An international rental firm hires out a floor-mounted six-axis robot arm to plants that move castings, car bodies and pallets for a few months at a time. It wants one arm that lifts half a tonne at long reach and can be set to work on a new site within days.

Each unit goes by lorry, is handled by fork truck and crane, and is bolted down by crews who don't know it. Hirers run it day and night, overload it and sometimes drive it into its end stops. A fitter must be able to reset every axis to zero on site with simple gauges, and change a motor without parting a joint. With the power off, the arm must hold its full load.

It is a premium product: a standstill at a hirer's plant costs more than a saving in the purchase price. The control cabinet is supplied separately.

| Need | Target or limit |
|---|---|
| Payload | 500 kg, centred on the tool axis up to 300 mm in front of the tool face |
| Reach, base axis to wrist centre | 2,800 mm |
| Speed | at least 70°/s on every axis, 110°/s at the tool |
| Base rotation | every direction, no dead sector |
| Tool rotation | at least ±300° |
| Repeatability | ±0.1 mm |
| Mass of the arm | at most 1,850 kg |
| Base on the floor, connectors included | at most 1,050 × 1,150 mm |
| Tool face | ISO 9409-1, 200 mm pitch circle, 125 H7 bore, 12 H7 pin hole, M12 threads |
| Supply | 400 V three-phase |
| Surroundings | 0 to 55 °C, IP65 |
| Volume | 1,000 a year |

---

**What half a tonne does at full stretch**

The shoulder stands 500 mm out from the base axis. The link is 1,250 mm long, the forearm 1,050 mm, and the tool face lies 290 mm beyond the wrist centre. In line they reach 500 + 1,250 + 1,050 = 2,800 mm.

I size shoulder and elbow with the load 350 mm from the tool face, 50 mm more than asked. Payload and arm then load the shoulder with an estimated 23.4 kN m and the elbow with 10.3 kN m. At the wrist the payload gives 500 × 9.81 × 0.59 = 2.9 kN m.

**Main choices**

| Question | Chosen | Why the other loses |
|---|---|---|
| Shoulder weight | gas-loaded cylinder | Motor alone: 23,400 / (0.8 × 300) = 98 N m continuous, against 64. A coil spring for 37 to 53 kN over 361 mm stores about 31 kJ, some 120 kg of steel |
| Wrist motors | behind the elbow | Three motors of 17.4 kg take 0.2 kN m off the elbow there; at the wrist they add 0.5 |
| Base end stop | block that trails along two bars | A fixed stop can't allow a full circle: the 48 mm lug alone takes 10° |
| Forearm | aluminium | Iron would load elbow and shoulder more |

**Carrying the shoulder**

The cylinder joins the column's tail to a crank on the link. Lowering the link pulls the rod out against oil and three 1-litre nitrogen accumulators. With the link level, 231 bar × 2,099 mm² = 48.5 kN on a 216 mm lever gives 10.5 kN m. The motor is left with an estimated 13.2 kN m at the worst angle.

A fast full stroke at 55 °C may reach 375 bar. Everything that holds oil is therefore rated for 400 bar, where a safety valve opens.

**Torque, axis by axis**

All reducers are bought cycloidal units. Their own main bearings carry the joint, at A5 with a support bearing opposite, and the units stand 2.5 times their rating when accelerating or holding. I count on 0.8 of the motor's torque getting through.

| Axis | Standing load, kN m | Motor gives | Reducer, mean / peak | Brake holds |
|---|---|---|---|---|
| A1 base | none when level | 10.2 | 9 / 22.5 | 18 |
| A2 shoulder | 13.2 | 15.4 | 14 / 35 | 27.0 |
| A3 elbow | 10.3 | 12.8 | 9 / 22.5 | 22.5 |
| A4, A5 wrist | 2.9 and the hand | 3.6 | 3.2 / 8 | 5.0 |
| A6 tool | none on the axis | 2.5 | 2.2 / 3.6, set by the bevel gears | 3.6 |

The A2 brake holds 90 × 300 = 27.0 kN m, so by estimate the loaded arm stays up even if the cylinder loses its oil.

Speed follows from the ratios. A2 is the slowest: 3,600 rpm is 21,600°/s, and / 300 = 72°/s.

I gear A2 that low, 2 in the pinion stage and 150 in the reducer, because the brief asks for only 70°/s. At 270 the motor would give 13.8 kN m, and a cold morning would use up the 0.6 in hand. The brake would hold 24.3 kN m, and without the cylinder 900 / (9.81 × 2.94) = 31 kg of overload would use that up.

**Turning more than once round**

A1 runs ±185°. Its lug pushes the trailing block along the bars until polyurethane buffers stop it. The leads lie in a loose turn in the base, then rise through a 67 mm tube in the hollow reducer, so the twist spreads over about 1.1 m. A slip ring would add wearing contacts for no needed travel.

**A wrist without cables**

Three splined shafts run through the forearm to a gear case at its nose. A4 turns the wrist body. Two concentric shafts pass through its reducer to bevel gears for A5 and A6, and two equal spur gears carry A6 past the tilt axis. No lead crosses the wrist, so A6 can run ±350°. The price is coupling: turning A4 disturbs A5 and A6, and turning A5 disturbs A6. The controller must correct this.

**Bolting an iron-sized load to aluminium**

Eighteen M16 screws hold the A3 reducer to the forearm on a 97 mm radius. At 110 kN each and friction of 0.15 they carry 18 × 110 × 0.15 × 0.097 = 28.8 kN m, against a peak of 22.5. Bare heads would press on the aluminium with 110,000 / 212 mm² = 519 MPa. A hard ring 8 mm thick brings the mean down to 116 MPa.

At its slimmest the link is a box of about 246 × 211 mm with 16 mm walls. The 35 kN m peak bends it with about 37 MPa.

**Materials and processes at 1,000 a year**

| Pieces | Material | Process |
|---|---|---|
| Base, column, link, gear case, wrist body, swivel housing | ductile iron | sand cast, milled |
| Forearm, wrist cover, box hood | aluminium A356 | sand cast, milled |
| Bearing plate, A3 motor plate, A5 cap | aluminium 6061-T6 | turned, drilled |
| Spur gears, pinion shafts | 16MnCr5 | hobbed, case-hardened, ground |
| Other drive shafts, pins, tool flange | 42CrMo4 | turned |
| Cylinder barrel, eyes, manifold | S355 | turned or flame-cut; barrel, rear eye and manifold welded |
| Piston, gland | phosphor bronze | turned |
| Piston rod | hardened shaft steel | threaded, hard-chromed |
| Thrust ring | wear steel | laser-cut |
| Panel, brackets | S235 | laser-cut |

Sand casting suits large hollow shapes at this volume. It asks for draft, 3 mm of stock on machined faces, and a riser or chill at each heavy boss.

Motors, reducers, bearings, bevel gears, accumulators, seals and connectors are bought.

**Leads outside the column**

A 48 mm conduit leaves the column's flank, runs up inside the link and arcs over the elbow to a bracket on the forearm. Lined clips hold the leads at six places. A box on the column reads all six resolvers and sends the angles to the cabinet.

**Building and mending it**

The column, with its A1 reducer, goes onto the base on a stand, because the carrier screws enter from below. Then come link, forearm and the bench-built wrist, and last the cylinder, leads and oil.

Each motor comes out along its shaft after two plugs and four screws; at A2 and A3 the gear oil is drained first. Its brake goes with it, so the arm must be slung first, and at A2 also held down, because the cylinder can lift the empty arm. Crews new to the arm can't be left to rig that: A2 and A3 each need a bolt-on lock that holds both ways at whatever angle the arm has stopped, and whose seats are still to be worked out. Before a wrist motor comes out, the load is taken off and the hand propped. For zeroing, an 8 mm pin drops through a hardened bush into the next link on A1 to A5; A6 uses a gauge pinned to the tool flange.

**Check against the brief**

| Target | Verdict |
|---|---|
| 500 kg at 300 mm | Motors and brakes: met by calculation at 20 °C, though the A2 motor's 16% in hand rests on an estimated load. A2 in the cold: to be tested. Gear life at the elbow: missed in steady work at full stretch, 10.3 kN m against 9. Bearing life in the wrist: to be worked out and tested |
| Reach 2,800 mm | Met |
| Speeds | Met: 72°/s at the slowest axis, 130°/s at the tool |
| Full base circle | Met: ±185° |
| Tool ±300° | Met: ±350° |
| Repeatability ±0.1 mm | To be tested. Play in the A1 spur gears alone gives 0.30 / 120 / 50 × 3,090 = 0.15 mm, or ±0.08. The other axes' play is still to be added; if the sum passes ±0.1, the A1 gears must be cut with less |
| Mass | Met: 1,671 kg as modelled, which leaves 179 kg for the parts still missing |
| Base area | Met: 910 × 1,014 mm over the power connectors |
| Tool face | Met: 200 mm pitch circle, 125 H7 bore, 12 H7 pin hole, eleven M12 threads |
| 400 V | Met: all six motors are 400 V units on three-phase drives |
| 0 to 55 °C, IP65 | To be tested, once the motors' maker has given their torque at 55 °C: A5 asks more than 2.9 of its 3.6 kN m |
| Holding without power | Met by calculation; without the cylinder A2 still has 15% in hand, or 3,600 / (9.81 × 2.94) = 125 kg of overload |
| Zeroing, motor change | Zeroing: provided for. Motor change: missed until A2 and A3 have their locks. Both to be tried with a fitter |
| New site within days | Not shown. Ten M24 bolts hold the base; the bedplate under them is still to be designed for the arm's peak loads, and the job timed with a new crew |
| Fork truck, crane | Missed so far. Eight M12 threads take bolt-on pockets, which are still to be designed; the pose for transport, its centre of gravity and the slinging are to be worked out and tested |
| Runs into end stops | Missed at full speed: with the arm straight, the payload alone brings ½ × 500 × 3.6² = 3.2 kJ to the A2 stop, more than a buffer 32 mm high can absorb. Slow contact: to be tested. A2 needs a shock absorber sized for arm and load at full speed, and the stops of A1, A3 and A5 need the same sum; it may cost travel. The model that follows doesn't have the shock absorber, the locks, the fork pockets or the milled faces of the crank's fork yet, and these, the slinging and the choice of the A3 reducer hold up its release |
| 1,000 a year | Processes suit it |
| Cost | Not costed |

Weak spots that stay open:

- The A3 reducer is rated for a mean of 9 kN m. A job that keeps moving the full load at full stretch asks 10.3, which leaves (9 / 10.3)^(10/3) = 64% of its rated life. It needs a larger reducer, unless the firm's duty cycles, still to be asked for, keep the mean under 9.
- The A2 motor has about 16% in hand when standing at its worst angle. At 0 °C the gas loses some 7% of its pressure, and the cylinder gives 10.5 × 0.07 = 0.7 kN m less. That leaves 15.4 - 13.2 - 0.7 = 1.5 kN m, or 1,500 / (9.81 × 2.94) = 52 kg of overload; with more than that, the motor can't hold the arm there for long, and the cabinet must stop it on its brake.
- A4 and A6 have no hard stops; only the controller limits them. A hirer's tool hoses could tear, so the cabinet's supplier must be asked for safe limits on both.
- The faces of the crank's fork stay as cast. The inner one backs the rod bearing while its pin is pressed in, and sand casting can't hold the 0.5 mm of play in the 60 mm gap. Both faces need stock and a milling cut, which the model lacks.

design.py (build123d, millimetres) builds the pieces and their assembly, and ends with product, the parts list, where each made piece names the folder of its shop programs. Its other words: bodies: what moves as one, the first standing still; joins: how the copies of a body hold; joints: a tree, each at 0 in the pose drawn; loops: pins that close a linkage; couples: gears, screws, belts and cables; cables: drawn only; order: each copy with the way it comes from, and how far; show: about six seconds of the product at work; stands: false if it is held, hung or bolted down; mounted: what a wall, door or bench holds; yearly: how many are made in a year; spec: the ratings, loads, sizes and flows of such a product; drives: what moves each axis; tools: tool points with their payload; tolerances: datums, sizes and fits that matter, by piece. Part 1 of 5:

FILE: design.py
"""Six-axis heavy-duty floor robot: 500 kg payload, 2800 mm reach."""
import math
from dataclasses import dataclass
from functools import cache

from build123d import *


# ---------------------------------------------------------------- axes and pose
A2_X, A2_Z = 500, 780           # shoulder, from the A1 axis and the floor
LINK = 1250                     # A2 to A3
ARM, ARM_UP = 1050, 150         # A3 to the wrist centre: along, and above
HAND = 290                      # wrist centre to the tool face
TURN, LEAN, DROOP = 33, 25, 17  # column to the left, link back, forearm down; the hand is level

# Each link's frame: X forward, Y to the robot's left, Z up.
ON_BASE = Rot(0, 0, -90)
ON_COLUMN = ON_BASE * Rot(0, 0, TURN)
ON_LINK = ON_COLUMN * Pos(A2_X, 0, A2_Z) * Rot(0, -LEAN, 0)
ON_ARM = ON_LINK * Pos(0, 0, LINK) * Rot(0, LEAN + DROOP, 0)
ON_WRIST = ON_ARM * Pos(ARM, 0, ARM_UP)
ON_HAND = ON_WRIST * Rot(0, -DROOP, 0)

# ---------------------------------------------------------------- shop sizes
STOCK = 3       # on the machined faces of castings
DRAFT = 1.5
LEAD = 0.8      # chamfer at the mouth of a seat
PRESS = 0.05    # on the shaft of a press fit
JOURNAL = 0.01  # on a shaft under a bearing
SEAT = 0.02     # off the bore round a bearing that no shoulder keeps
KEYED = 0.04    # play of a hub on a motor's shaft
SLIP = 0.06     # off a spigot
PITCH = {3: 0.5, 4: 0.7, 5: 0.8, 6: 1, 8: 1.25, 10: 1.5, 12: 1.75, 16: 2, 24: 3}
CLEAR = {3: 3.4, 4: 4.5, 5: 5.5, 6: 6.6, 8: 9, 10: 11, 12: 13.5, 16: 17.5, 24: 26}
CAP_HEAD = {3: 5.5, 4: 7, 5: 8.5, 6: 10, 8: 13, 10: 16, 12: 18, 16: 24}  # ISO 4762


# ---------------------------------------------------------------- planes and patterns
def on_x(x, y=0, z=0, way=1):
    return Plane((x, y, z), x_dir=(0, 1, 0), z_dir=(way, 0, 0))


def on_y(y, x=0, z=0, way=1):
    return Plane((x, y, z), x_dir=(1, 0, 0), z_dir=(0, way, 0))


def on_z(z, x=0, y=0, way=1):
    return Plane((x, y, z), x_dir=(1, 0, 0), z_dir=(0, 0, way))


def round_y(y, r, angle, way=1, x=0, z=0):
    """Like on_y, at a radius and an angle from a point on the side of the robot."""
    u, v = polar(r, angle)
    return on_y(y, x + u, z + v, way)


def polar(r, angle):
    return r * math.cos(math.radians(angle)), r * math.sin(math.radians(angle))


def ring_of(r, angles):
    return [polar(r, a) for a in angles]


def evenly(count, first=0):
    return [first + 360 * k / count for k in range(count)]


def grouped(middles, count, step):
    return [m + step * (k - (count - 1) / 2) for m in middles for k in range(count)]


def corners(u, v):
    return [(u, v), (-u, v), (-u, -v), (u, -v)]


def flipped(points):
    """A pattern as the opposite face sees it."""
    return [(u, -v) for u, v in points]


def swung(angle, points):
    return [tuple((Rot(0, 0, angle) * Pos(*p)).position)[:2] for p in points]


# ---------------------------------------------------------------- features
def turned(profile, plane=Plane.XY, mode=Mode.ADD, blend=0):
    """Revolves a half section of (radius, height) points about the plane's normal; a third number rounds that corner."""
    with BuildSketch(Plane(plane.origin, plane.x_dir, -plane.y_dir)) as half:
        outline(profile, blend)
    return revolve(half.sketch, Axis(plane.origin, plane.z_dir), mode=mode)


def outline(points, blend=0):
    """A polygon in the open sketch; a third number, or blend, rounds a corner."""
    flat = [p[:2] for p in points]
    turning = sum(a[0] * b[1] - b[0] * a[1] for a, b in zip(flat, flat[1:] + flat[:1]))
    Polygon(*(flat if turning > 0 else flat[::-1]), align=None)
    for p in points:
        if radius := (p[2] if len(p) > 2 else blend):
            fillet(vertices().sort_by_distance((*p[:2], 0))[0], radius)


def prism(points, plane, height, blend=0, taper=0, mode=Mode.ADD):
    with BuildSketch(plane) as plan:
        outline(points, blend)
    return extrude(plan.sketch, height, dir=plane.z_dir, taper=taper, mode=mode)


def boss(d, plane, height, taper=0, mode=Mode.ADD):
    top = d / 2 - height * math.tan(math.radians(taper))
    return turned([(0, 0), (d / 2, 0), (top, height), (0, height)], plane, mode)


def sleeve(bore, d, start, end, edge=0.5):
    """The half section of a ring whose four edges are broken."""
    r, R = bore / 2, d / 2
    return [(r + edge, start), (R - edge, start), (R, start + edge), (R, end - edge), (R - edge, end), (r + edge, end), (r, end - edge), (r, start + edge)]


def stepped(start, steps, edge=0.5):
    """One side of a half section from (diameter, end) steps, a third number being the length of a ramp up to it; the corners at both ends are broken (a negative edge, in a bore)."""
    points, at = [], start
    for d, end, *ramp in steps:
        points += dict.fromkeys([(d / 2, at + sum(ramp)), (d / 2, end)])
        at = end
    (r0, z0), (r1, z1) = points[0], points[-1]
    return [(r0 - edge, z0), (r0, z0 + abs(edge)), *points[1:-1], (r1, z1 - abs(edge)), (r1 - edge, z1)]


def solid_shaft(side):
    return [(0, side[0][1]), *side, (0, side[-1][1])]


@dataclass
class Holes:
    """A pattern drilled into face, whose normal points out of the metal. Tapped: d and depth are the thread's."""
    face: Plane
    at: list
    d: float
    depth: float
    tapped: bool = False
    through: bool = False
    pitch: float = 0
    spot: float = 0     # a flat-bottomed counterbore of this diameter ends on the face
    above: float = 0    # and begins this far above it
    reamed: bool = False
    deep: float = 0     # the core hole runs on to this depth
    far: bool = False   # drilled from the other side
    point: float = 140  # angle of the drill's point

    @property
    def lead(self):
        return self.pitch or PITCH[self.d]

    @property
    def drill(self):
        return round(self.d - self.lead, 2) if self.tapped else self.d

    @property
    def drilled(self):
        return self.deep or self.depth + (3 * self.lead if self.tapped and not self.through else 0)

    def places(self):
        return [self.face.location * Pos(*p) for p in self.at]

    def cutters(self):
        r, core = self.d / 2, self.drill / 2
        side = [(self.spot / 2, self.above), (self.spot / 2, 0), (r, 0)] if self.spot else [(r, self.above)]
        side += [(r, -self.depth)]
        if self.drilled > self.depth:
            side += [(core, -self.depth), (core, -self.drilled)]
        tip = 0 if self.through else core / math.tan(math.radians(self.point / 2))
        return [(0, self.above), *side, (0, -self.drilled - tip)], self.places()

    def threads(self):
        return [{"male": False, "d": self.d, "pitch": self.lead, "from": list(p.position), "to": list((p * Pos(0, 0, -self.depth)).position)} for p in self.places()]


@dataclass
class Seat:
    """A round face or bore, cut from height down to floor; core is the diameter that is open already."""
    floor: Plane
    d: float
    height: float = STOCK + 1
    core: float = 0
    fit: bool = False  # a close bore, with a lead-in at its mouth

    def cutters(self):
        r, h = self.d / 2, self.height
        mouth = [(r, h - LEAD), (r + LEAD, h)] if self.fit else [(r, h)]
        return [(0, 0), (r, 0), *mouth, (0, h)], [self.floor.location]


@dataclass
class Ring:
    """A flat ring that is cut from height down to floor, round a collar or spigot that is left standing."""
    floor: Plane
    inner: float
    d: float
    height: float
    spigot: bool = False  # it has a lead-in

    def cutters(self):
        r, h = self.inner / 2, self.height
        return [(r, 0), (self.d / 2, 0), (self.d / 2, h), *([(r - LEAD, h), (r, h - LEAD)] if self.spigot else [(r, h)])], [self.floor.location]


@dataclass
class Flat:
    """A rectangle about the origin of floor that is faced off."""
    floor: Plane
    width: float
    length: float
    height: float = STOCK + 1
    corner: float = 11


def machine(features):
    """Cuts a list of faces, seats and holes from the open part."""
    tools = []
    for feature in features.values():
        with BuildPart(mode=Mode.PRIVATE) as cutter:
            if isinstance(feature, Flat):
                prism(corners(feature.width / 2, feature.length / 2), Plane.XY, feature.height, feature.corner)
                places = [feature.floor.location]
            else:
                profile, places = feature.cutters()
                turned(profile)
        tools += [cutter.part.solid().moved(place) for place in places]
    add(tools, mode=Mode.SUBTRACT)


@dataclass(eq=False)
class Key:
    """A parallel key to DIN 6885 A, on the +X side of a shaft along Z."""
    shaft: float
    width: float
    height: float
    length: float
    sunk: float

    @property
    def floor(self):
        return self.shaft / 2 - self.sunk

    @property
    def top(self):
        return self.floor + self.height + 0.3

    @property
    def name(self):
        return f"parallel key DIN6885 A {self.width} x {self.height} x {self.length}"

    @property
    def seat(self):
        """The width of the shaft's slot, P9."""
        return self.width - 0.02

    def slot(self, z, mode=Mode.SUBTRACT):
        with BuildSketch(on_x(self.floor, 0, z)) as plan:
            SlotOverall(self.length, self.seat if mode is Mode.SUBTRACT else self.width, rotation=90)
        extrude(plan.sketch, self.height, mode=mode)

    def keyway(self, start, end):
        prism([(0, -self.width / 2), (self.top, -self.width / 2), (self.top, self.width / 2), (0, self.width / 2)], on_z(start), end - start, mode=Mode.SUBTRACT)


BACKLASH = 0.15  # on each wheel


def flank(module, teeth, radius, backlash=BACKLASH):
    """Half the angle that a 20 degree involute tooth takes at radius."""
    pitch, pressure = module * teeth / 2, math.radians(20)
    involute = lambda a: math.tan(a) - a
    at = math.acos(min(1, pitch * math.cos(pressure) / radius))
    return math.degrees((math.pi * module / 2 - backlash) / (2 * pitch) + involute(pressure) - involute(at))


def toothed(module, teeth, backlash=BACKLASH, inside=False):
    """The outline of a spur gear, or of the hole in an internal one; a tooth, or a gap, stands on +X."""
    pitch = module * teeth / 2
    root, tip = (pitch - module, pitch + 1.25 * module) if inside else (pitch - 1.25 * module, pitch + module)
    foot = max(root, pitch * math.cos(math.radians(20)))
    side = [(r, flank(module, teeth, r, -backlash if inside else backlash)) for r in (foot + (tip - foot) * k / 4 for k in range(5))]
    low, high, edges = side[0][1], side[-1][1], []
    for at in evenly(teeth):
        edges += [Edge.make_spline([Vector(polar(r, at + way * a)) for r, a in side]) for way in (1, -1)]
        edges += [Edge.make_line(polar(root, at + way * low), polar(foot, at + way * low)) for way in (1, -1) if foot > root]
        edges += [Edge.make_three_point_arc(*ring_of(tip, (at - high, at, at + high))), Edge.make_line(*ring_of(root, (at + low, at + 360 / teeth - low)))]
    return Face(Wire(edges))


def meshed(toward, turn, teeth, mate):
    """How far the mate is turned when it lies at the angle toward from a wheel that is turned by turn."""
    return toward + 180 - (0.5 - (toward - turn) * teeth / 360) * 360 / mate


SPLINE, SPLINE_PLAY, SPLINE_LONG = (1, 22), 0.04, 30  # module and teeth of the wrist drives' involute splines
SPLINE_D, SPLINE_NECK = SPLINE[0] * (SPLINE[1] + 2), SPLINE[0] * (SPLINE[1] - 3)


def splined(start, long):
    extrude(on_z(start) * toothed(*SPLINE, SPLINE_PLAY), long, dir=(0, 0, 1))


# ================================================================ bought units
@dataclass(eq=False)
class Motor:
    """An AC servo motor with an IEC flange: the face is z = 0 and the shaft points to -Z."""
    name: str
    side: float
    length: float
    flange: float
    spigot: float
    circle: float
    screw: int
    neck: float    # diameter of the shaft
    shaft: float
    rotor: float   # diameter at the air gap
    stack: float
    plugs: tuple   # across, and from the rear end
    key: Key = None  # without one, the shaft is splined

    @property
    def bore(self):
        return self.side - 26

    @property
    def holes(self):
        return ring_of(self.circle / 2, evenly(4, 45))

    @property
    def key_z(self):
        return 4 + self.key.length / 2 - self.shaft

    @property
    def brake_z(self):
        return 70 + self.stack

    def plug(self, k):
        """Where the lead leaves the power plug (0) or the resolver plug (1), toward the flange."""
        return self.side / 2 + 24 - 4 * k, self.plugs[k][0], self.length - self.plugs[k][1]


# Their torque is a shear of 18 to 20 kPa over the rotor's face.
MAIN_TORQUE, WRIST_TORQUE = 64, 16
MAIN_MOTOR = Motor(f"AC servo motor {MAIN_TORQUE} N m, 3600 rpm, 400 V, with 90 N m brake 24 V and resolver", 190, 320, 18, 180, 215, 12, 32, 58, 120, 155, ((-25, 75), (25, 75)), Key(32, 10, 8, 45, 5))
WRIST_MOTOR = Motor(f"AC servo motor {WRIST_TORQUE} N m, 4500 rpm, 400 V, with 18 N m brake 24 V, resolver and splined shaft", 150, 245, 14, 130, 165, 10, 25, 50, 82, 76, ((44, 95), (12, 95)))
MOTOR_SPIGOT = 4


@cache
def make_motor_housing(m):
    half, neck = m.side / 2, m.neck / 2
    with BuildPart() as housing:
        with BuildSketch():
            Rectangle(m.side, m.side)
            chamfer(vertices(), 0.11 * m.side)
        extrude(amount=m.length - 26)
        with BuildSketch(on_z(m.length - 26)):
            Rectangle(m.side - 14, m.side - 14)
            chamfer(vertices(), 0.19 * m.side)
        extrude(amount=26, taper=6)
        with BuildSketch(on_z(m.flange)):  # flutes that lead the driver to the flange screws
            with PolarLocations(m.circle / 2 + 15, 4, 45):
                SlotCenterToCenter(30, CAP_HEAD[m.screw] + 4)
        extrude(amount=m.length, mode=Mode.SUBTRACT)
        boss(m.spigot - SLIP, on_z(0, way=-1), MOTOR_SPIGOT)
        for k, d in enumerate((28, 22)):  # angled plugs: power and brake, resolver and temperature
            x, y, z = m.plug(k)
            boss(d - 4, on_x(half - 8, y, z + 36), x - half + 8)
            boss(d, on_z(z, x, y), 50)
        turned([(0, -5), (neck + 1, -5), (neck + 1, 6), (neck + 20, 6), (neck + 20, 24), (m.bore / 2, 24), (m.bore / 2, m.brake_z + 36), (neck + 20, m.brake_z + 36),
                (neck + 20, m.brake_z + 54), (40, m.brake_z + 54), (40, m.length - 8), (0, m.length - 8)], mode=Mode.SUBTRACT)
        machine({"flange": Holes(on_z(m.flange), m.holes, CLEAR[m.screw], m.flange, through=True)})
    return housing.part


@cache
def make_motor_stator(m):
    gap, back, end = m.rotor / 2 + 1, m.bore / 2, 48 + m.stack
    with BuildPart() as stator:
        turned([(gap, 48), (gap + 3, 48), (gap + 3, 30, 3), (back - 5, 30, 3), (back - 5, 48), (back, 48),
                (back, end), (back - 5, end), (back - 5, end + 18, 3), (gap + 3, end + 18, 3), (gap + 3, end), (gap, end)])
    return stator.part


@cache
def make_motor_rotor(m):
    d, spline = m.neck, [] if m.key else [(SPLINE_NECK, SPLINE_LONG + 6 - m.shaft)]
    with BuildPart() as rotor:
        turned(solid_shaft(stepped(-m.shaft, [*spline, (d, 24.1), (d + 8, 48), (m.rotor, 48 + m.stack), (d + 8, m.brake_z + 35.9), (d, m.brake_z + 54), (20, m.brake_z + 85)])))
        if m.key:
            m.key.slot(m.key_z)
        else:
            splined(0.5 - m.shaft, SPLINE_LONG + 5.5)
    return rotor.part


@cache
def make_ring(bore, d, width):
    with BuildPart() as ring:
        turned(sleeve(bore, d, 0, width))
    return ring.part


def make_motor_bearing(m):
    return make_ring(m.neck + 0.06, m.neck + 40, 18)


def make_motor_brake(m):
    return make_ring(m.neck + 9, m.bore, 32)


def make_motor_resolver(m):
    return make_ring(21, 80, 22)


@dataclass(eq=False)
class Reducer:
    """A two-stage cycloidal reducer: the carrier's face is z = 0 and the unit stands on +Z."""
    kind: str
    ratio: float
    rating: float   # N m: the mean over a working cycle that gives its life; it bears 2.5 times as much in speeding up and holding
    case: list      # its outside, (radius, height)
    carrier: float  # radius
    plate: float    # thickness of the carrier's output plate
    length: float
    spigot: tuple   # diameter, length (negative: a recess)
    bore: float
    cranks: int
    case_holes: dict
    carrier_holes: Holes
    input: list     # half section of the input shaft
    ring: float     # radius of the O-ring in the carrier's face
    covered: bool = False  # a bridge across the back of the case keeps the input gear
    dowels: tuple = ()
    oil_way: tuple = ()    # place and diameter of a hole through the carrier and the discs
    rollers: float = 0     # height of the main bearings' section, if they have taper rollers in place of balls

    @property
    def name(self):
        return f"{self.kind} {self.ratio}:1, {self.rating / 1000:g} kN m, with {'taper roller ' * bool(self.rollers)}main bearings"

    @property
    def case_ring(self):
        """Radius and height of the case's O-ring: round its spigot."""
        return (self.race + 8, self.length - CORD_ROOM + CORD / 2) if "cap" in self.case_holes else (self.case[-2][0] - CORD_ROOM + CORD / 2, self.case[-3][1] + 7)

    @property
    def race(self):
        return self.carrier + (self.rollers or round(self.carrier / 13))

    @property
    def back(self):
        return self.length - self.plate

    @property
    def crank_r(self):
        return (self.carrier + self.bore / 2) / 2

    @property
    def crank_d(self):
        return round((self.carrier - self.bore / 2) * 0.34)

    def track(self, z, play=0):
        """The inner raceway of the main bearing that stands on z: it is ground into the carrier."""
        r, wide = self.carrier + play, self.plate - REDUCER_NOSE
        return [(r, z + 0.3 * wide + play), (r - 1.5, z + 0.3 * wide + play), (r - 1.5, z + 0.7 * wide - play), (r, z + 0.7 * wide - play)]

    def posts(self, grow=0):
        """The carrier's posts, which pass through windows in the discs."""
        span = 360 / self.cranks / 2 - (42 if self.cranks == 2 else 36)
        with BuildSketch(mode=Mode.PRIVATE) as posts:
            for middle in evenly(self.cranks, 180 / self.cranks):
                SlotArc(Edge.make_circle(self.crank_r, start_angle=middle - span, end_angle=middle + span), self.crank_d + grow)
        return posts.sketch


CORD, CORD_ROOM, CORD_GROOVE = 3, 2.4, 4  # the reducers' O-rings are squeezed by a fifth
DOWEL = (12, 24, 10)  # diameter, length, and what stands out
REDUCER_LID, REDUCER_NOSE = 3, 13  # the nose holds the seal, before the first main bearing


def captive(bore, plate, length):
    """The side of an input shaft whose collar runs between the carrier's two plates."""
    r = bore / 2
    return [(r - 0.1, 8), (r - 0.1, plate + 0.1), (r + 1.8, plate + 0.1), (r + 1.8, length - plate - 0.1), (r - 0.1, length - plate - 0.1)]


def ring_groove(r, z, opens):
    """The groove of an O-ring whose cord's middle is at r, z; it opens along (1, 0), (0, 1) or (0, -1)."""
    u, v = opens
    turned([(r + u * deep + v * side, z + v * deep + u * side) for deep, side in corners(CORD / 2, CORD_GROOVE / 2)], mode=Mode.SUBTRACT)


@cache
def make_o_ring(r, cord=CORD):  # r is the radius of the cord's middle
    with BuildPart() as ring:
        Torus(r, cord / 2)
    return ring.part


@cache
def make_dowel(d, long):  # a slotted spring pin to ISO 8752, as fitted: it gives to the error in the holes' distance
    wall, slot, lead = {10: 2, 12: 2.5}[d], 0.12 * d, 2.2
    with BuildPart() as dowel:
        turned([(d / 2 - wall, 0), (d / 2 - wall / 2, 0), (d / 2, lead), (d / 2, long - lead), (d / 2 - wall / 2, long), (d / 2 - wall, long)])
        prism(corners(slot / 2, d / 2), on_z(0, 0, -d / 2), long, mode=Mode.SUBTRACT)  # in the line of the load
    return dowel.part


def collar_band(low, high):
    """The raised band at the front of the A1 collar, behind the stop lug."""
    with BuildSketch(Plane.XZ) as band:
        outline([(COLLAR_R - 6, low), (COLLAR_R + 4, low), (COLLAR_R + 4, high), (COLLAR_R - 6, high)])
    revolve(Rot(0, 0, -15) * band.sketch, Axis.Z, 30)


@cache
def make_reducer_case(u):
    front, back = u.case[0][1], u.case[-1][1]
    with BuildPart() as case:
        turned([*u.case, (u.race, back), (u.race, u.back), (u.race - 4, u.back), (u.race - 4, u.plate), (u.race, u.plate), (u.race, front)])
        if u.covered:
            prism(corners(u.race + 2, 16), on_z(back), REDUCER_LID, 3)
        if u is A1_REDUCER:
            with BuildSketch(on_z(COLLAR_LUG_Z)):  # the scalloped collar
                Circle(COLLAR_R)
                Circle(u.case[0][0] - 1, mode=Mode.SUBTRACT)
                with PolarLocations(COLLAR_R, len(COLLAR_SCREWS.at)):
                    RectangleRounded(2 * (COLLAR_R - u.case[0][0]) - 2, 40, 8, mode=Mode.SUBTRACT)
            extrude(amount=u.case[1][1] - COLLAR_LUG_Z)
            collar_band(u.case[1][1], COLLAR_Z - NECK_Z)
            prism([(COLLAR_R - 12, -42), (COLLAR_R + 4, -STOP_LUG), (STOP_LUG_R, -STOP_LUG, 4), (STOP_LUG_R, STOP_LUG, 4), (COLLAR_R + 4, STOP_LUG), (COLLAR_R - 12, 42)], on_z(44), 30)  # stop lug
        if u is A4_REDUCER:
            prism([(-118, 44), (-118, 2), (-113, 0), (-113, -24), (-A4_EAR_R, -24, 3), (-A4_EAR_R, 44, 3)], on_x(-11), 22)  # ear of the zeroing bush
        ring_groove(*u.case_ring, (0, 1) if "cap" in u.case_holes else (1, 0))
        machine(u.case_holes)
    return case.part


@cache
def make_reducer_carrier(u):
    r, (pilot, long) = u.bore / 2, u.spigot
    pilot = (pilot - SLIP) / 2 if long > 0 else pilot / 2
    with BuildPart() as carrier:
        turned([(r, -long), (pilot, -long), (pilot, 0), (u.carrier, 0), *u.track(REDUCER_NOSE), (u.carrier, u.plate), (r, u.plate)])
        extrude(on_z(u.plate) * u.posts(), u.back - u.plate, dir=(0, 0, 1))
        turned([(r, u.back), (u.carrier, u.back), *u.track(u.back), (u.carrier, u.length - 12), (r, u.length - 12)])
        machine({"cranks": Holes(on_z(u.length - 12), ring_of(u.crank_r, evenly(u.cranks)), u.crank_d, u.length - 24, through=True), "screws": u.carrier_holes,
                 "dowels": Holes(on_z(0, way=-1), u.dowels, DOWEL[0], DOWEL[2] + 0.5, through=True)})
        if u.oil_way:
            boss(u.oil_way[1], on_z(-long, *u.oil_way[0]), u.length + long, mode=Mode.SUBTRACT)
        ring_groove(u.ring, CORD_ROOM - CORD / 2, (0, -1))
    return carrier.part


@cache
def make_reducer_disc(u):  # its lobes and the ring's pins are the unit's own teeth
    with BuildPart() as disc:
        with BuildSketch():
            Circle(u.race - 5)
            Circle(u.bore / 2 + 2, mode=Mode.SUBTRACT)
            add(u.posts(6), mode=Mode.SUBTRACT)
            with PolarLocations(u.crank_r, u.cranks):
                Circle(u.crank_d / 2, mode=Mode.SUBTRACT)
            if u.oil_way:
                with Locations(u.oil_way[0]):
                    Circle(u.oil_way[1] / 2, mode=Mode.SUBTRACT)
        extrude(amount=(u.back - u.plate) / 2 - 1)
    return disc.part


@cache
def make_reducer_crank(u):  # with the blank of its planet gear
    wheel = u.carrier - u.crank_r - 3
    with BuildPart() as crank:
        turned([(0, 12), (u.crank_d / 2, 12), (u.crank_d / 2, u.length - 11), (wheel, u.length - 11), (wheel, u.length - 1), (0, u.length - 1)])
    return crank.part


@cache
def make_reducer_bearing(u):  # outer ring, with the rolling elements and their cage
    r, wide = u.carrier + 0.03, u.plate - REDUCER_NOSE
    with BuildPart() as ring:
        turned([(r, 0), *u.track(0, 0.03), (r, wide), (u.race, wide), (u.race, 0)])
    return ring.part


@cache
def make_reducer_input(u):
    with BuildPart() as shaft:
        turned(u.input)
        if u in INPUT_KEYS:
            key, z = INPUT_KEYS[u]
            key.slot(z)
        elif u is A2_REDUCER:
            extrude(on_z(A2_GEAR_FLOOR) * toothed(PINION_MODULE, A2_TEETH, inside=True), A2_GEAR_WIDE, dir=(0, 0, -1), mode=Mode.SUBTRACT)
        else:  # a socket for the motor's shaft
            mouth = min(p[1] for p in u.input)
            MAIN_MOTOR.key.keyway(mouth, mouth + SOCKET_DEPTH)
            machine({"set screw": A3_SET_SCREW})
    return shaft.part


@cache
def make_key(width, height, length):
    with BuildPart() as key:
        Key(0, width, height, length, 0).slot(0, mode=Mode.ADD)
    return key.part


def raceway(bore, d, width, play=0):
    """The inner ring's shoulders and the groove between them."""
    r = (bore + 0.34 * (d - bore)) / 2 + play
    return [(r, 0.6), (r, 0.3 * width + play), (r - 0.8, 0.3 * width + play), (r - 0.8, 0.7 * width - play), (r, 0.7 * width - play), (r, width - 0.6)]


@cache
def make_inner_ring(bore, d, width):
    r, race = bore / 2, raceway(bore, d, width)
    with BuildPart() as ring:
        turned([(r, 0.3), (r + 0.3, 0), (race[0][0], 0), *race[1:-1], (race[0][0], width), (r + 0.3, width), (r, width - 0.3)])
    return ring.part


@cache
def make_outer_ring(bore, d, width):  # with the rolling elements and their cage
    lip = (d - 0.34 * (d - bore)) / 2
    with BuildPart() as ring:
        turned([(lip, 0.6), (lip, 0), (d / 2 - 0.3, 0), (d / 2, 0.3), (d / 2, width - 0.3), (d / 2 - 0.3, width), (lip, width), (lip, width - 0.6), *raceway(bore, d, width, 0.03)[::-1]])
    return ring.part


def cage_sides(bore, d, width, play):
    """The outer ring's shoulders and the groove between them."""
    return [((bore + d) / 2 - r, z) for r, z in raceway(bore, d, width, play)]


@cache
def make_cage(bore, d, width):  # with its balls, as one ring
    with BuildPart() as cage:
        turned(raceway(bore, d, width, 0.03) + cage_sides(bore, d, width, 0.03)[::-1])
    return cage.part


@cache
def make_bare_outer_ring(bore, d, width):
    race = cage_sides(bore, d, width, 0)
    with BuildPart() as ring:
        turned([(d / 2, 0.3), (d / 2 - 0.3, 0), (race[0][0], 0), *race[1:-1], (race[0][0], width), (d / 2 - 0.3, width), (d / 2, width - 0.3)])
    return ring.part


@dataclass(eq=False)
class Circlip:
    """A ring to DIN 471, and its groove."""
    shaft: float
    thick: float
    groove: float
    slot: float
    lug: float
    back: float

    @property
    def name(self):
        return f"shaft circlip DIN 471 {self.shaft} x {self.thick}, groove {self.groove} x {self.slot}"


def make_circlip(c):
    r = c.groove / 2
    with BuildPart() as ring:
        with BuildSketch():
            with Locations((0, 0.2 * c.back)):
                Circle(r + 0.8 * c.back)
            with Locations((0, -r)):
                Rectangle(3 * c.lug, 2 * c.lug)
                Rectangle(c.lug, 2 * c.lug, mode=Mode.SUBTRACT)
            Circle(r + c.lug, mode=Mode.INTERSECT)
            Circle(r, mode=Mode.SUBTRACT)
            with PolarLocations(r + c.lug / 2, 2, -90 - math.degrees(c.lug / (r + c.lug / 2)), 2 * math.degrees(c.lug / (r + c.lug / 2)), endpoint=True):
                Circle(1, mode=Mode.SUBTRACT)
        extrude(amount=c.thick)
    return ring.part


@cache
def make_lip_seal(bore, d, width, squeeze=0):  # DIN 3760 A
    r, R = bore / 2, d / 2
    with BuildPart() as seal:
        turned([(r + 1, 0), (R, 0), (R, width), (R - 2, width), (R - 2, 2), (r + 3, 2), (r + 3, width - 1), (r - squeeze, width - 1), (r - squeeze, width - 3), (r + 1, 2)])
    return seal.part


@cache
def make_cap_screw(d, length):  # ISO 4762
    head = CAP_HEAD[d] / 2
    with BuildPart() as screw:
        turned([(0, -length), (d / 2 - 0.6, -length), (d / 2, 0.6 - length), (d / 2, 0), (head, 0), (head, 0.9 * d), (head - 0.1 * d, d), (0, d)])
        with BuildSketch(on_z(d)):
            RegularPolygon({3: 2.5, 4: 3, 5: 4, 6: 5, 8: 6, 10: 8, 12: 10, 16: 14}[d] / 2, 6, major_radius=False)
        extrude(amount=-0.55 * d, mode=Mode.SUBTRACT)
    return screw.part


def make_set_screw(d, length):  # ISO 4026
    with BuildPart() as screw:
        turned(solid_shaft(stepped(-length, [(d, 0)], 0.6)))
        hexagon(d / 2, on_z(0, way=-1), d / 2, Mode.SUBTRACT)
    return screw.part


def hexagon(across, plane, height, mode=Mode.ADD):
    with BuildSketch(plane) as plan:
        RegularPolygon(across / 2, 6, major_radius=False)
    extrude(plan.sketch, height, mode=mode)


@cache
def make_fitting(thread, long, across, high, tip=0, tall=0):
    """A screwed-in fitting: thread, hexagon and a round tip."""
    with BuildPart() as fitting:
        turned(solid_shaft(stepped(-long, [(thread, 1)], 0.6)))
        hexagon(across, Plane.XY, high)
        if tip:
            turned([(0, high), (tip / 2, high), (tip / 2, high + tall, 1.5), (0, high + tall)])
    return fitting.part


OIL_PLUG, SMALL_PLUG = (18, 1.5, 10, 8), (10, 1, 8, 5)  # DIN 906: thread, pitch, length, key


@cache
def make_plug(d, pitch, long, key):  # it seals in its taper thread, which is drawn straight
    with BuildPart() as plug:
        turned(solid_shaft(stepped(-long, [(d, 0)])))
        hexagon(key, on_z(0, way=-1), long / 2, Mode.SUBTRACT)
    return plug.part


def oil_port(face, deep, at=((0, 0),), **seat):
    thin = deep < 20  # such a wall is tapped right through
    return Holes(face, at, 18, deep if thin else 15, tapped=True, through=True, pitch=1.5, deep=0 if thin else deep, **seat)


BUFFER_D, BUFFER_HIGH, BUFFER_STUD = 50, 32, 16
OVERRUN = 1  # degrees from the end of an axis's range to the first touch of its buffer


@cache
def make_buffer():
    with BuildPart() as buffer:
        turned([(0, -BUFFER_STUD), (5, -BUFFER_STUD), (5, 0), (BUFFER_D / 2, 0), (BUFFER_D / 2, BUFFER_HIGH, 5), (0, BUFFER_HIGH)])
    return buffer.part


def buffer_seat(frame, r, offset, way):
    """It stands off a radius of frame by offset, and looks along that frame's way * Y."""
    return Plane(frame * Pos(r, offset) * Rot(-90 * way, 0, 0))


def buffer_thread(seat):
    return Holes(seat, [(0, 0)], 10, BUFFER_STUD + 3, tapped=True)


# An axis is at its zeroing angle when a gauge pin of 8 drops through the bush on one link into the reamed hole in the next.
ZERO_PIN, ZERO_BUSH, ZERO_HEAD = 8, (12, 13), (15, 3)  # DIN 172: body and head


@cache
def make_zeroing_bush():
    with BuildPart() as bush:
        turned(stepped(-ZERO_BUSH[1], [(ZERO_BUSH[0] + 0.02, 0), ZERO_HEAD]) + stepped(-ZERO_BUSH[1], [(ZERO_PIN, ZERO_HEAD[1])], -0.5)[::-1])
    return bush.part


def bush_seat(face, deep):
    return Holes(face, [(0, 0)], ZERO_BUSH[0], deep, through=True, reamed=True)


def datum_hole(face, above=0):
    return Holes(face, [(0, 0)], ZERO_PIN, 9, reamed=True, above=above)


CLIP_D, CLIP_WIDE, CLIP_BAND, CLIP_LINER, CLIP_REACH = 50, 15, 1, 1.8, 40  # the screw stands clear of the loop, so that a straight driver reaches it
CLIP_HIGH = CLIP_D / 2 + CLIP_LINER + CLIP_BAND


@cache
def make_harness_clip():  # a lined steel band: its two legs lie on z = 0, and the leads run along Y above the origin
    with BuildPart() as clip:
        with BuildSketch(on_y(CLIP_WIDE / 2, way=-1)):
            with Locations((0, CLIP_HIGH)):
                Circle(CLIP_HIGH)
            Rectangle(CLIP_REACH + 8, 2 * CLIP_BAND, align=(Align.MIN, Align.MIN))
            with Locations((0, CLIP_HIGH)):
                Circle(CLIP_D / 2, mode=Mode.SUBTRACT)
        extrude(amount=CLIP_WIDE)
        boss(CLEAR[6], on_z(0, CLIP_REACH), 2 * CLIP_BAND, mode=Mode.SUBTRACT)
    return clip.part


def clip_pad(seat, deep):
    prism(corners(CLIP_REACH / 2 + 12, 13), Plane(seat.location * Pos(CLIP_REACH / 2, 0, -deep)), deep, 6)


def clip_thread(seat):
    return Holes(seat, [(CLIP_REACH, 0)], 6, 12, tapped=True)


SOCKET_DEPTH, INPUT_D = 53, 50
INPUT_SEAL = (INPUT_D, 72, 8)


def socket_input(mouth, length, waist=()):
    """The input gear of a main reducer, which comes loose with it. Its keyed socket slides onto the motor's shaft, up to its floor, and its tip leads it through the seal; the sun's teeth are the unit's own."""
    r, R = (MAIN_MOTOR.key.shaft + KEYED) / 2, INPUT_D / 2
    return [(r + LEAD, mouth), (R - 2, mouth), (R, mouth + 5), *waist, (R, length - 6), (R - 2, length - 1), (0, length - 1), (0, mouth + SOCKET_DEPTH), (r, mouth + SOCKET_DEPTH), (r, mouth + LEAD)]


# ================================================================ A1: base frame and collar
NECK_Z, NECK_R, NECK_PLATE = 312, 209, 36
FOOT_HALF, FOOT_CORNER, FOOT_HIGH = 455, 274, 34
ANCHORS = [p for u, v in ((422, 265), (265, 422)) for p in corners(u, v)]
ANCHOR_WASHER = (25, 44, 4)
ANCHOR_LONG = FOOT_HIGH + ANCHOR_WASHER[2]
LOCATING_PINS = [(344, 344), (-344, -344)]
BELL = [(NECK_R, NECK_Z + STOCK), (211, 245), (223, 203), (245, 168), (277, 133), (311, 101), (346, 69), (392, FOOT_HIGH - 2)]
BASE_WALL = 15
PANEL_X, PANEL_Z, PANEL_SIZE, PANEL_THICK = -505, 200, (330, 300), 5
PANEL_SCREWS = [(u, v) for u in (-152, 0, 152) for v in (-137, 0, 137) if u or v]
FORK_PADS, FORK_PAD_Z = corners(190, 380), 83
STOP_LUG_R, STOP_LUG, STOP_WALL_R, WALL_TOP = 285, 24, 296, 435
TUBE_D, TUBE_BORE, TUBE_TOP = 75, 67, 496
COLLAR_R, COLLAR_Z, COLLAR_LUG_Z = 248, 400, 19
COLLAR_SCREWS = Holes(on_z(COLLAR_LUG_Z, way=-1), ring_of(235, evenly(18, 10)), CLEAR[12], COLLAR_Z - NECK_Z - COLLAR_LUG_Z, through=True)
A1_CARRIER_SCREWS = ring_of(150, evenly(18, 10))
A1_GEAR_Z, A1_GEAR_WIDE, PINION_MODULE, A1_TEETH = 428, 28, 2.5, (96, 24)
DRAIN_R, DRAIN_ANGLE, DRAIN_D, DRAIN_Z = 76, 120, 12, 291
A1_KEY = Key(104, 14, 9, 22, 5)
# At full reach its bearings carry 30 kN m standing and 47 kN m when A2 brakes: 142 kN on each ring of 85 rollers 11 x 15, whose static rating is 490 kN.
A1_REDUCER = Reducer("hollow cycloidal reducer", 50, 9000,
                     [(221, 5), (221, 55), (COLLAR_R, 55), (COLLAR_R, COLLAR_Z - NECK_Z), (205 - SLIP / 2, COLLAR_Z - NECK_Z), (205 - SLIP / 2, 107), (204, 108)],
                     174, 36, 108, (200, 6), 106, 3, {"collar": COLLAR_SCREWS}, Holes(on_z(0, way=-1), A1_CARRIER_SCREWS, 16, 26, tapped=True),
                     [(42, 8), *captive(106, 36, 108), (52.9, A1_GEAR_Z - NECK_Z), (52, A1_GEAR_Z - NECK_Z), (52, A1_GEAR_Z + A1_GEAR_WIDE - NECK_Z), (47, A1_GEAR_Z + A1_GEAR_WIDE - NECK_Z), (42, 120)],
                     ring=115, oil_way=(polar(DRAIN_R, DRAIN_ANGLE), DRAIN_D), rollers=22)
# A1 turns more than once round, so its lug pushes a block along two bars, until this meets the buffers at their ends.
A1_RANGE = (-185, 185)
BAR_X, BAR_ZS, BAR_D, BAR_BOSS, BAR_END = -272, (333, 409), 16, 38, 176
TRAILER, A1_BUFFER = (30, 40, 112), (BAR_D - 0.4, 36, 25)
TRAILER_Z = sum(BAR_ZS) / 2
TRAILER_TRAVEL = round(swung(A1_RANGE[1] + OVERRUN - 180, [(STOP_LUG_R - 4, STOP_LUG)])[0][1] + TRAILER[1] / 2)
BAR_FREE = TRAILER_TRAVEL + TRAILER[1] / 2 + A1_BUFFER[2]
ZERO_R, A1_ZERO_SHELF = 265, 150
BASE_CLIP = Plane((-250, 30, 222), x_dir=(0, 1, 0), z_dir=(0, 0, -1))

BASE_CUTS = {
    **{f"foot {k + 1}": Flat(on_z(0, x, y, -1), 270, 270) for k, (x, y) in enumerate(corners(335, 335))},
    "seats of the carrier screws": Holes(on_z(NECK_Z - NECK_PLATE, way=-1), A1_CARRIER_SCREWS, CLEAR[16], NECK_PLATE, through=True, spot=28, above=4),
    "neck": Seat(on_z(NECK_Z), 2 * NECK_R + 10, core=TUBE_D - 6),
    "register of the A1 carrier": Seat(on_z(NECK_Z - 7), A1_REDUCER.spigot[0], 7, TUBE_D - 6, fit=True),
    "seat of the cable tube": Seat(on_z(NECK_Z - NECK_PLATE - 4), TUBE_D, NECK_PLATE - 3, TUBE_D - 6, fit=True),
    "anchor holes": Holes(on_z(FOOT_HIGH), ANCHORS, CLEAR[24], FOOT_HIGH, through=True, spot=48, above=3),
    "locating pin holes": Holes(on_z(FOOT_HIGH), LOCATING_PINS, 24.2, FOOT_HIGH, through=True, spot=48, above=3),
    "fork pocket threads": Holes(on_z(FORK_PAD_Z), [(x, y + k) for x, y in FORK_PADS for k in (-30, 30)], 12, 20, tapped=True, spot=24, above=3),
    "panel face": Flat(on_x(PANEL_X, 0, 185, -1), 420, 410),
    "panel threads": Holes(on_x(PANEL_X, 0, PANEL_Z, -1), PANEL_SCREWS, 6, 12, tapped=True),
}
BASE_JIG = {
    "A1 drain": Holes(Plane(Rot(0, 0, DRAIN_ANGLE) * on_x(NECK_R, 0, DRAIN_Z).location), [(0, 0)], 18, 15, tapped=True, pitch=1.5, above=3, deep=NECK_R - DRAIN_R + 6, point=118),
    "way to the drain": Holes(on_z(NECK_Z - 7), [polar(DRAIN_R, DRAIN_ANGLE)], DRAIN_D, NECK_Z - 7 - DRAIN_Z, through=True),
    **{f"{side} ends of the stop bars": oil_port(on_y(way * BAR_END, BAR_X, TRAILER_Z, way), BAR_END - BAR_FREE + 2, [(0, z - TRAILER_Z) for z in BAR_ZS]) for side, way in (("left", 1), ("right", -1))},
    "A1 datum": datum_hole(on_z(WALL_TOP, *polar(ZERO_R, A1_ZERO_SHELF))),
    "clip thread": clip_thread(BASE_CLIP),
}


def bell(points, low):
    with BuildSketch(Plane.XZ) as half:
        with BuildLine():
            Spline(*points, tangents=((0.02, -1), (0.8, -0.6)))
            Polyline(points[-1], (points[-1][0] + 1, low), (0, low), (0, points[0][1]), points[0])
        make_face()
    revolve(half.sketch, Axis.Z)


def connector_tower(wall, low):
    """The duct behind the neck, its tower and the wall round the collar, less wall on each side."""
    back = PANEL_X - STOCK + wall * 1.7
    for front, half, top, round_front in ((-120, 176, 262, False), (-200, 182, 365, True)):
        with BuildSketch(on_z(low)) as plan:
            outline([(back - 20 * (not wall), -half + wall), (front, -half + wall), (front, half - wall), (back - 20 * (not wall), half - wall)])
            if round_front:
                Circle(STOP_WALL_R - 8 + wall, mode=Mode.SUBTRACT)
        extrude(plan.sketch, top - wall - low, taper=DRAFT)
    with BuildSketch(on_z(330)) as plan:
        Circle(425 - wall)
        Circle(STOP_WALL_R + 1 + wall, mode=Mode.SUBTRACT)
        with Locations((-400, 0)):
            Rectangle(400, 2 * (166 - wall), mode=Mode.INTERSECT)
    extrude(plan.sketch, WALL_TOP - 330 - wall, taper=DRAFT)
    prism(corners(300, 400), on_x(back, way=-1), 40, mode=Mode.SUBTRACT)


@cache
def base_casting(window=True):
    with BuildPart() as tower:
        connector_tower(0, 8)
    with BuildPart() as room:
        bell([(NECK_R - BASE_WALL - 4, NECK_Z - NECK_PLATE - 2), (196, 240), (210, 195), (234, 158), (267, 122), (301, 90), (336, 58), (376, 26)], -10)
        connector_tower(BASE_WALL, -10)
        prism(corners(56, 190), on_z(BAR_ZS[0] - 36, BAR_X + 16), 150, mode=Mode.SUBTRACT)
    with BuildPart() as base:
        edge, corner = FOOT_HALF - 14, FOOT_CORNER + 4
        prism([p for a in (1, -1) for p in ((a * edge, -a * corner), (a * edge, a * corner), (a * corner, a * edge), (-a * corner, a * edge))], on_z(8), FOOT_HIGH - 7, taper=DRAFT)
        for a, b in corners(1, 1):
            foot = [(FOOT_HALF - 22, 212), (FOOT_HALF, 240, 20), (FOOT_HALF, FOOT_CORNER, 20), (FOOT_CORNER, FOOT_HALF, 20), (240, FOOT_HALF, 20), (212, FOOT_HALF - 22), (212, 330), (330, 212)]
            prism([(a * p[0], b * p[1], *p[2:]) for p in foot], on_z(-STOCK), FOOT_HIGH + STOCK + 2, taper=DRAFT)
        bell(BELL, 10)
        add(tower.part)
        for x, y in FORK_PADS:
            prism([(x + u, math.copysign(345, y) + v) for u, v in corners(21, 92)], on_z(20), FORK_PAD_Z - 18, 8, taper=3)
        add(room.part, mode=Mode.SUBTRACT)
        for z in BAR_ZS:
            boss(BAR_BOSS, on_y(-BAR_END, BAR_X, z), 2 * BAR_END)
        prism(corners(25, BAR_FREE), on_z(BAR_ZS[0] - 22, BAR_X), 130, mode=Mode.SUBTRACT)  # way of the trailing stop
        prism(swung(A1_ZERO_SHELF, [(256, -12), (304, -14), (304, 14), (256, 12)]), on_z(WALL_TOP - 16), 16, 4)
        clip_pad(BASE_CLIP, 30)
        for y in (-1, 1):  # grooves for the spanner on the collar screws
            boss(56, on_z(166, 0, y * 246), 160, taper=-DRAFT, mode=Mode.SUBTRACT)
        boss(TUBE_D - 6, on_z(NECK_Z + 5, way=-1), 60, taper=0.5, mode=Mode.SUBTRACT)
        if window:
            prism(corners(PANEL_SIZE[0] / 2 - 28, PANEL_SIZE[1] / 2 - 28), on_x(PANEL_X - 5, 0, PANEL_Z), 48, 20, mode=Mode.SUBTRACT)
    return base.part


@cache
def make_anchor_bolt():  # ISO 4017 M24, drawn down to the floor, without its length in the bedplate
    with BuildPart() as bolt:
        hexagon(36, Plane.XY, 15)
        turned([(0, 0), (18, 0), (24, 4.8), (24, 10.2), (18, 15), (0, 15)], mode=Mode.INTERSECT)
        turned(solid_shaft(stepped(-ANCHOR_LONG, [(24, 1)], 0.6)))
    return bolt.part


def make_base_frame():
    with BuildPart() as base:
        add(base_casting())
        machine(BASE_CUTS | BASE_JIG)
    return base.part


BAR_SECTION = solid_shaft(stepped(13 - BAR_END, [(BAR_D, BAR_END - 13)], 1))
TRAILER_HOLES = {"guide bores": Holes(on_z(TRAILER[1]), [(0, z - TRAILER_Z) for z in BAR_ZS], BAR_D + 0.5, TRAILER[1], through=True)}


@cache
def make_stop_bar():  # it lies loose between two plugs
    with BuildPart() as bar:
        turned(BAR_SECTION)
    return bar.part


def make_trailing_stop():
    with BuildPart() as block:
        prism(corners(TRAILER[0] / 2, TRAILER[2] / 2), Plane.XY, TRAILER[1])
        machine(TRAILER_HOLES)
    return block.part


POWER_INLETS, DATA_INLET, EARTH_STUD = [(-92, 10), (2, 10)], (92, 40), (92, -85)  # on the panel; the first inlet feeds A1 to A3, the second the wrist
POWER_CUTOUT, POWER_SCREWS, DATA_D = (70, 112), corners(32, 68), 25
INLET_SCREWS = [(x + u, y + v) for x, y in POWER_INLETS for u, v in POWER_SCREWS]
EARTH_D = 8


PANEL_HOLES = {name: Holes(on_z(PANEL_THICK, *middle), at, d, PANEL_THICK, tapped=True, through=True, pitch=pitch)
               for name, middle, at, d, pitch in (("power inlets", (0, 0), INLET_SCREWS, 5, 0), ("data inlet", DATA_INLET, [(0, 0)], DATA_D, 1.5), ("earth stud", EARTH_STUD, [(0, 0)], EARTH_D, 0))}


def panel_outline():
    with BuildSketch(mode=Mode.PRIVATE) as plan:
        RectangleRounded(*PANEL_SIZE, 10)
        with Locations(*PANEL_SCREWS):
            Circle(CLEAR[6] / 2, mode=Mode.SUBTRACT)
        with Locations(*POWER_INLETS):
            RectangleRounded(*POWER_CUTOUT, 4, mode=Mode.SUBTRACT)
    return plan.sketch

def make_connector_panel():
    with BuildPart() as panel:
        extrude(panel_outline(), PANEL_THICK)
        machine(PANEL_HOLES)
    return panel.part


@cache
def make_power_inlet():  # a heavy-duty rectangular connector under its hood
    with BuildPart() as inlet:
        prism(corners(41, 76), Plane.XY, 5, 5)
        prism(corners(38, 60), on_z(5), 44, 8, taper=3)
        prism(corners(POWER_CUTOUT[0] / 2 - 1, POWER_CUTOUT[1] / 2 - 1), on_z(0, way=-1), 24, 4)
        machine({"screws": Holes(on_z(5), POWER_SCREWS, CLEAR[5], 5, through=True)})
    return inlet.part


def make_earth_nut():  # ISO 4032 M8
    with BuildPart() as nut:
        hexagon(13, Plane.XY, 6.8)
        turned([(EARTH_D / 2, 0), (6.5, 0), (8, 0.9), (8, 5.9), (6.5, 6.8), (EARTH_D / 2, 6.8)], mode=Mode.INTERSECT)
    return nut.part


TUBE_SECTION = stepped(NECK_Z - NECK_PLATE, [(TUBE_D + PRESS, NECK_Z - 7), (TUBE_D + 7, NECK_Z - 2), (TUBE_D, TUBE_TOP)], 1.5) + stepped(NECK_Z - NECK_PLATE, [(TUBE_BORE, TUBE_TOP)], -1)[::-1]


def make_cable_tube():
    with BuildPart() as tube:
        turned(TUBE_SECTION)
    return tube.part


SET_SCREW = (6, 8)


@dataclass(eq=False)
class Gear:
    """A keyed spur gear on z = 0. It is warmed and slid against its shoulder, where it shrinks tight, or has a hub of that length above the teeth, with a set screw."""
    module: float
    teeth: int
    width: float
    key: Key
    hub: float = 0

    @property
    def bore(self):
        return self.key.shaft + (KEYED if self.hub else -min(PRESS, round(0.0012 * self.key.shaft, 2)))  # a small bore bears less

    @property
    def hub_d(self):
        return self.key.shaft + 2 * SET_SCREW[1]

    @property
    def set_screw(self):
        return Holes(on_y(self.hub_d / 2, 0, self.width + self.hub / 2), [(0, 0)], SET_SCREW[0], SET_SCREW[1] + 1, tapped=True, through=True)

    @property
    def tip(self):
        return self.module * (self.teeth + 2)

    @property
    def hole(self):
        return stepped(0, [(self.bore, self.hub + self.width)], -LEAD)


@cache
def spur_gear(g):
    with BuildPart() as gear:
        extrude(toothed(g.module, g.teeth), g.width, dir=(0, 0, 1))
        if g.hub:
            boss(g.hub_d, on_z(g.width), g.hub)
            machine({"set screw": g.set_screw})
        turned(solid_shaft(g.hole), mode=Mode.SUBTRACT)
        g.key.keyway(0, g.hub + g.width)
    return gear.part


A1_GEAR = Gear(PINION_MODULE, A1_TEETH[0], A1_GEAR_WIDE, A1_KEY)
A1_PINION = Gear(PINION_MODULE, A1_TEETH[1], A1_GEAR_WIDE + 2, MAIN_MOTOR.key, hub=16)


def make_a1_centre_gear():
    return spur_gear(A1_GEAR)


def make_a1_pinion():  # the A2 motor has the same one
    return spur_gear(A1_PINION)


# ================================================================ rotating column and A2
DECK_Z = A1_GEAR_Z - 1 + MAIN_MOTOR.shaft  # the A1 motor stands here
A1_MOTOR_X = -PINION_MODULE * sum(A1_TEETH) / 2
GEAR_ROOM_Z, TUBE_SEAL = 461, (TUBE_D, 95, 10)
COLUMN_WALL, COLUMN_TOP, RIM_Z = 16, 850, 895
PIVOT_X, PIVOT_Z, PIVOT_Y, TAIL_R = -445, 776, -254, 72
# height, rear, front, width to the right at the rear, at the front
COLUMN_PLANS = [(452, -226, 200, 126, 140), (492, -266, 205, 146, 140), (700, -474, 205, 242, 132), (785, -492, 205, 249, 128), (COLUMN_TOP, -468, 200, 246, 124)]
A2_FACE_Y, A2_FLOOR, A2_MOTOR_Y = -10, 36, 64
A2_TEETH, A2_GEAR_R, A2_GEAR_WIDE = 48, 70, 30  # the motor's pinion runs inside the reducer's input gear
A2_MOTOR_UP = PINION_MODULE * (A2_TEETH - A1_TEETH[1]) / 2
A2_GEAR_FLOOR = A2_FACE_Y - A2_MOTOR_Y + MAIN_MOTOR.shaft + 1
SKIRT_R, SKIRT_Y, RING_R, RING_Y, RING_UP = 249, -30, 248, 132, 12
A2_FLANGE, A2_CASE_R = 62, 236
A2_CASE_SCREWS, A2_CARRIER_SCREWS = ring_of(222, evenly(24, 7.5)), ring_of(160, evenly(18, 10))
A2_REDUCER = Reducer("cycloidal reducer with internal input gear,", 150, 14000,
                     [(A2_CASE_R - 3, 6), (A2_CASE_R, 9), (A2_CASE_R, A2_FLANGE), (205 - SLIP / 2, A2_FLANGE), (205 - SLIP / 2, 129), (204, 130)],
                     180, 38, 130, (200, 6), 70, 3, {"case": Holes(on_z(19, way=-1), A2_CASE_SCREWS, CLEAR[12], A2_FLANGE - 19, through=True, spot=20, above=14)},
                     Holes(on_z(0, way=-1), A2_CARRIER_SCREWS, 16, 26, tapped=True),
                     solid_shaft([(A2_GEAR_R, A2_GEAR_FLOOR - A2_GEAR_WIDE), (A2_GEAR_R, -7), (34.9, -7), *captive(70, 38, 130)[1:], (34.9, 129)]), ring=115, covered=True, oil_way=((0, -62), 12))
HOSE_HOLE, HOSE_HOLE_D = Plane((138, -132, 548), z_dir=(0.5, -0.866, 0)), 76
BOX_X, BOX_Y, BOX_SIZE, BOX_HIGH = -336, -78, (140, 160), 102
BOX_SCREWS = corners(61, 71)
STOP_R, STOP_Y = 270, -122  # where the link's lugs meet the A2 buffers
A2_BUFFER_R = 280           # they stand clear of the link's flank
A2_RANGE = (-130, 20)       # the link is upright at -90
LUG_ANGLES, LUG_FACE = (-40, 137), 14
A2_STOPS = [(lug - 90 - end - way * OVERRUN, way) for lug, end, way in zip(LUG_ANGLES, A2_RANGE[::-1], (1, -1))]  # where each lug stands as it touches
A2_SIDE = on_y(STOP_Y, A2_X, A2_Z, -1).location
A2_STOP = A2_SIDE * Rot(0, 0, 194) * Pos(STOP_R, 0)
A2_MOTOR_Z = A2_Z + A2_MOTOR_UP
A1_OIL_SEAT = Plane(Rot(0, 0, 80) * on_x(COLLAR_R - 6, 0, 440).location)
A2_BUFFERS = [buffer_seat(A2_SIDE * Rot(0, 0, angle), A2_BUFFER_R, -way * (LUG_FACE + BUFFER_HIGH), way) for angle, way in A2_STOPS]
EARS = ((-46, 440, 14, 272), (-106, 448, 30, 272), (130, 440, 14, 278))  # on the collar: angle, height, thickness, reach
COLLAR_PAD, FLANK_PADS = on_y(-268, -30, 466, -1), [on_y(y, x, z) for x, y, z in ((-230, 184, 680), (-290, 178, 620), (-200, 168, 580))]
A2_EAR_Y = -76
PIVOT_D, PIVOT_DEEP, PIVOT_SCREWS = 60, 84, [(0, 15), (0, -15)]
COLUMN_CLIP = Plane(HOSE_HOLE.offset(-46).origin - (0, 0, CLIP_HIGH), x_dir=(-0.866, -0.5, 0), z_dir=(0, 0, 1))  # it holds the conduit's end

COLUMN_CUTS = {
    "collar face": Seat(on_z(COLLAR_Z, way=-1), 2 * COLLAR_R + 12, core=404),
    "register of the A1 case": Seat(on_z(COLLAR_Z + 22, way=-1), 410, 22, 380, fit=True),
    "collar threads": Holes(on_z(COLLAR_Z, way=-1), COLLAR_SCREWS.at, 12, 24, tapped=True),
    "seat of the tube seal": Seat(on_z(GEAR_ROOM_Z + 13, way=-1), TUBE_SEAL[1], 13, TUBE_D + 5, fit=True),
    "A1 motor face": Flat(on_z(DECK_Z, A1_MOTOR_X), 190, 190),
    "A1 motor register": Seat(on_z(DECK_Z - 5, A1_MOTOR_X), MAIN_MOTOR.spigot, 5, 76, fit=True),
    "A1 motor threads": Holes(on_z(DECK_Z, A1_MOTOR_X), MAIN_MOTOR.holes, 12, 15, tapped=True),
    "rim": Flat(on_z(RIM_Z, -135), 620, 360),
    "box threads": Holes(on_z(RIM_Z, BOX_X, BOX_Y), BOX_SCREWS, 5, 10, tapped=True),
    "A2 face": Seat(on_y(A2_FACE_Y, A2_X, A2_Z, -1), 2 * A2_REDUCER.carrier + 12),
    "register of the A2 carrier": Seat(on_y(A2_FACE_Y + 7, A2_X, A2_Z, -1), A2_REDUCER.spigot[0], 7, 2 * A2_GEAR_R + 8, fit=True),
    "pivot face": Seat(on_y(PIVOT_Y, PIVOT_X, PIVOT_Z, -1), 2 * TAIL_R + 4, core=PIVOT_D - 6),
    "pivot bore": Seat(on_y(PIVOT_Y + PIVOT_DEEP, PIVOT_X, PIVOT_Z, -1), PIVOT_D, PIVOT_DEEP, fit=True),
    "pivot threads": Holes(on_y(PIVOT_Y + PIVOT_DEEP, PIVOT_X, PIVOT_Z, -1), PIVOT_SCREWS, 10, 23, tapped=True),
    "A2 motor face": Seat(on_y(A2_MOTOR_Y, A2_X, A2_MOTOR_Z), 262, core=170),
    "A2 motor register": Seat(on_y(A2_MOTOR_Y - 6, A2_X, A2_MOTOR_Z), MAIN_MOTOR.spigot, 6, 170, fit=True),
    "A2 motor threads": Holes(on_y(A2_MOTOR_Y, A2_X, A2_MOTOR_Z), MAIN_MOTOR.holes, 12, 22, tapped=True),
    "A2 carrier holes": Holes(on_y(A2_FACE_Y + A2_FLOOR, A2_X, A2_Z), A2_CARRIER_SCREWS, CLEAR[16], A2_FLOOR, through=True, spot=26, above=A2_MOTOR_Y + 4 - A2_FACE_Y - A2_FLOOR),
}
COLUMN_JIG = {
    "A1 oil port": oil_port(A1_OIL_SEAT, 56),
    "pad threads": Holes(COLLAR_PAD, [(-24, 0), (24, 0)], 6, 10, tapped=True),
    **{f"thread in flank pad {k + 1}": Holes(pad, [(0, 0)], 8, 12, tapped=True) for k, pad in enumerate(FLANK_PADS)},
    **{f"buffer thread {k + 1}": buffer_thread(seat) for k, seat in enumerate(A2_BUFFERS)},
    "A1 bush": bush_seat(on_z(sum(EARS[2][1:3]), *polar(ZERO_R, EARS[2][0])), EARS[2][2]),
    "A2 bush": bush_seat(round_y(A2_EAR_Y, STOP_R, LUG_ANGLES[1], -1, A2_X, A2_Z), SKIRT_Y + 10 - A2_EAR_Y),
    "clip thread": clip_thread(COLUMN_CLIP),
}


def column_body(wall, low, high):
    plans = [list(p) for p in COLUMN_PLANS]
    for plan, neighbour, z in ((plans[0], plans[1], low), (plans[-1], plans[-2], high)):
        share = (z - plan[0]) / (neighbour[0] - plan[0])
        plan[:] = [a + share * (b - a) for a, b in zip(plan, neighbour)]
    sketches = []
    for z, rear, front, wide, slim in plans:
        rear, front, wide, slim = rear + wall * (1.4 if z < 750 else 1), front - wall, wide - wall, slim - wall
        with BuildSketch(on_z(z)) as plan:
            outline([(rear, -wide, 40 - wall), (front, -slim, 90 - wall), (front, slim + 10, 60 - wall), (rear, 0.6 * wide + 50, 55 - wall)])
        sketches.append(plan.sketch)
    loft(sketches, ruled=True)
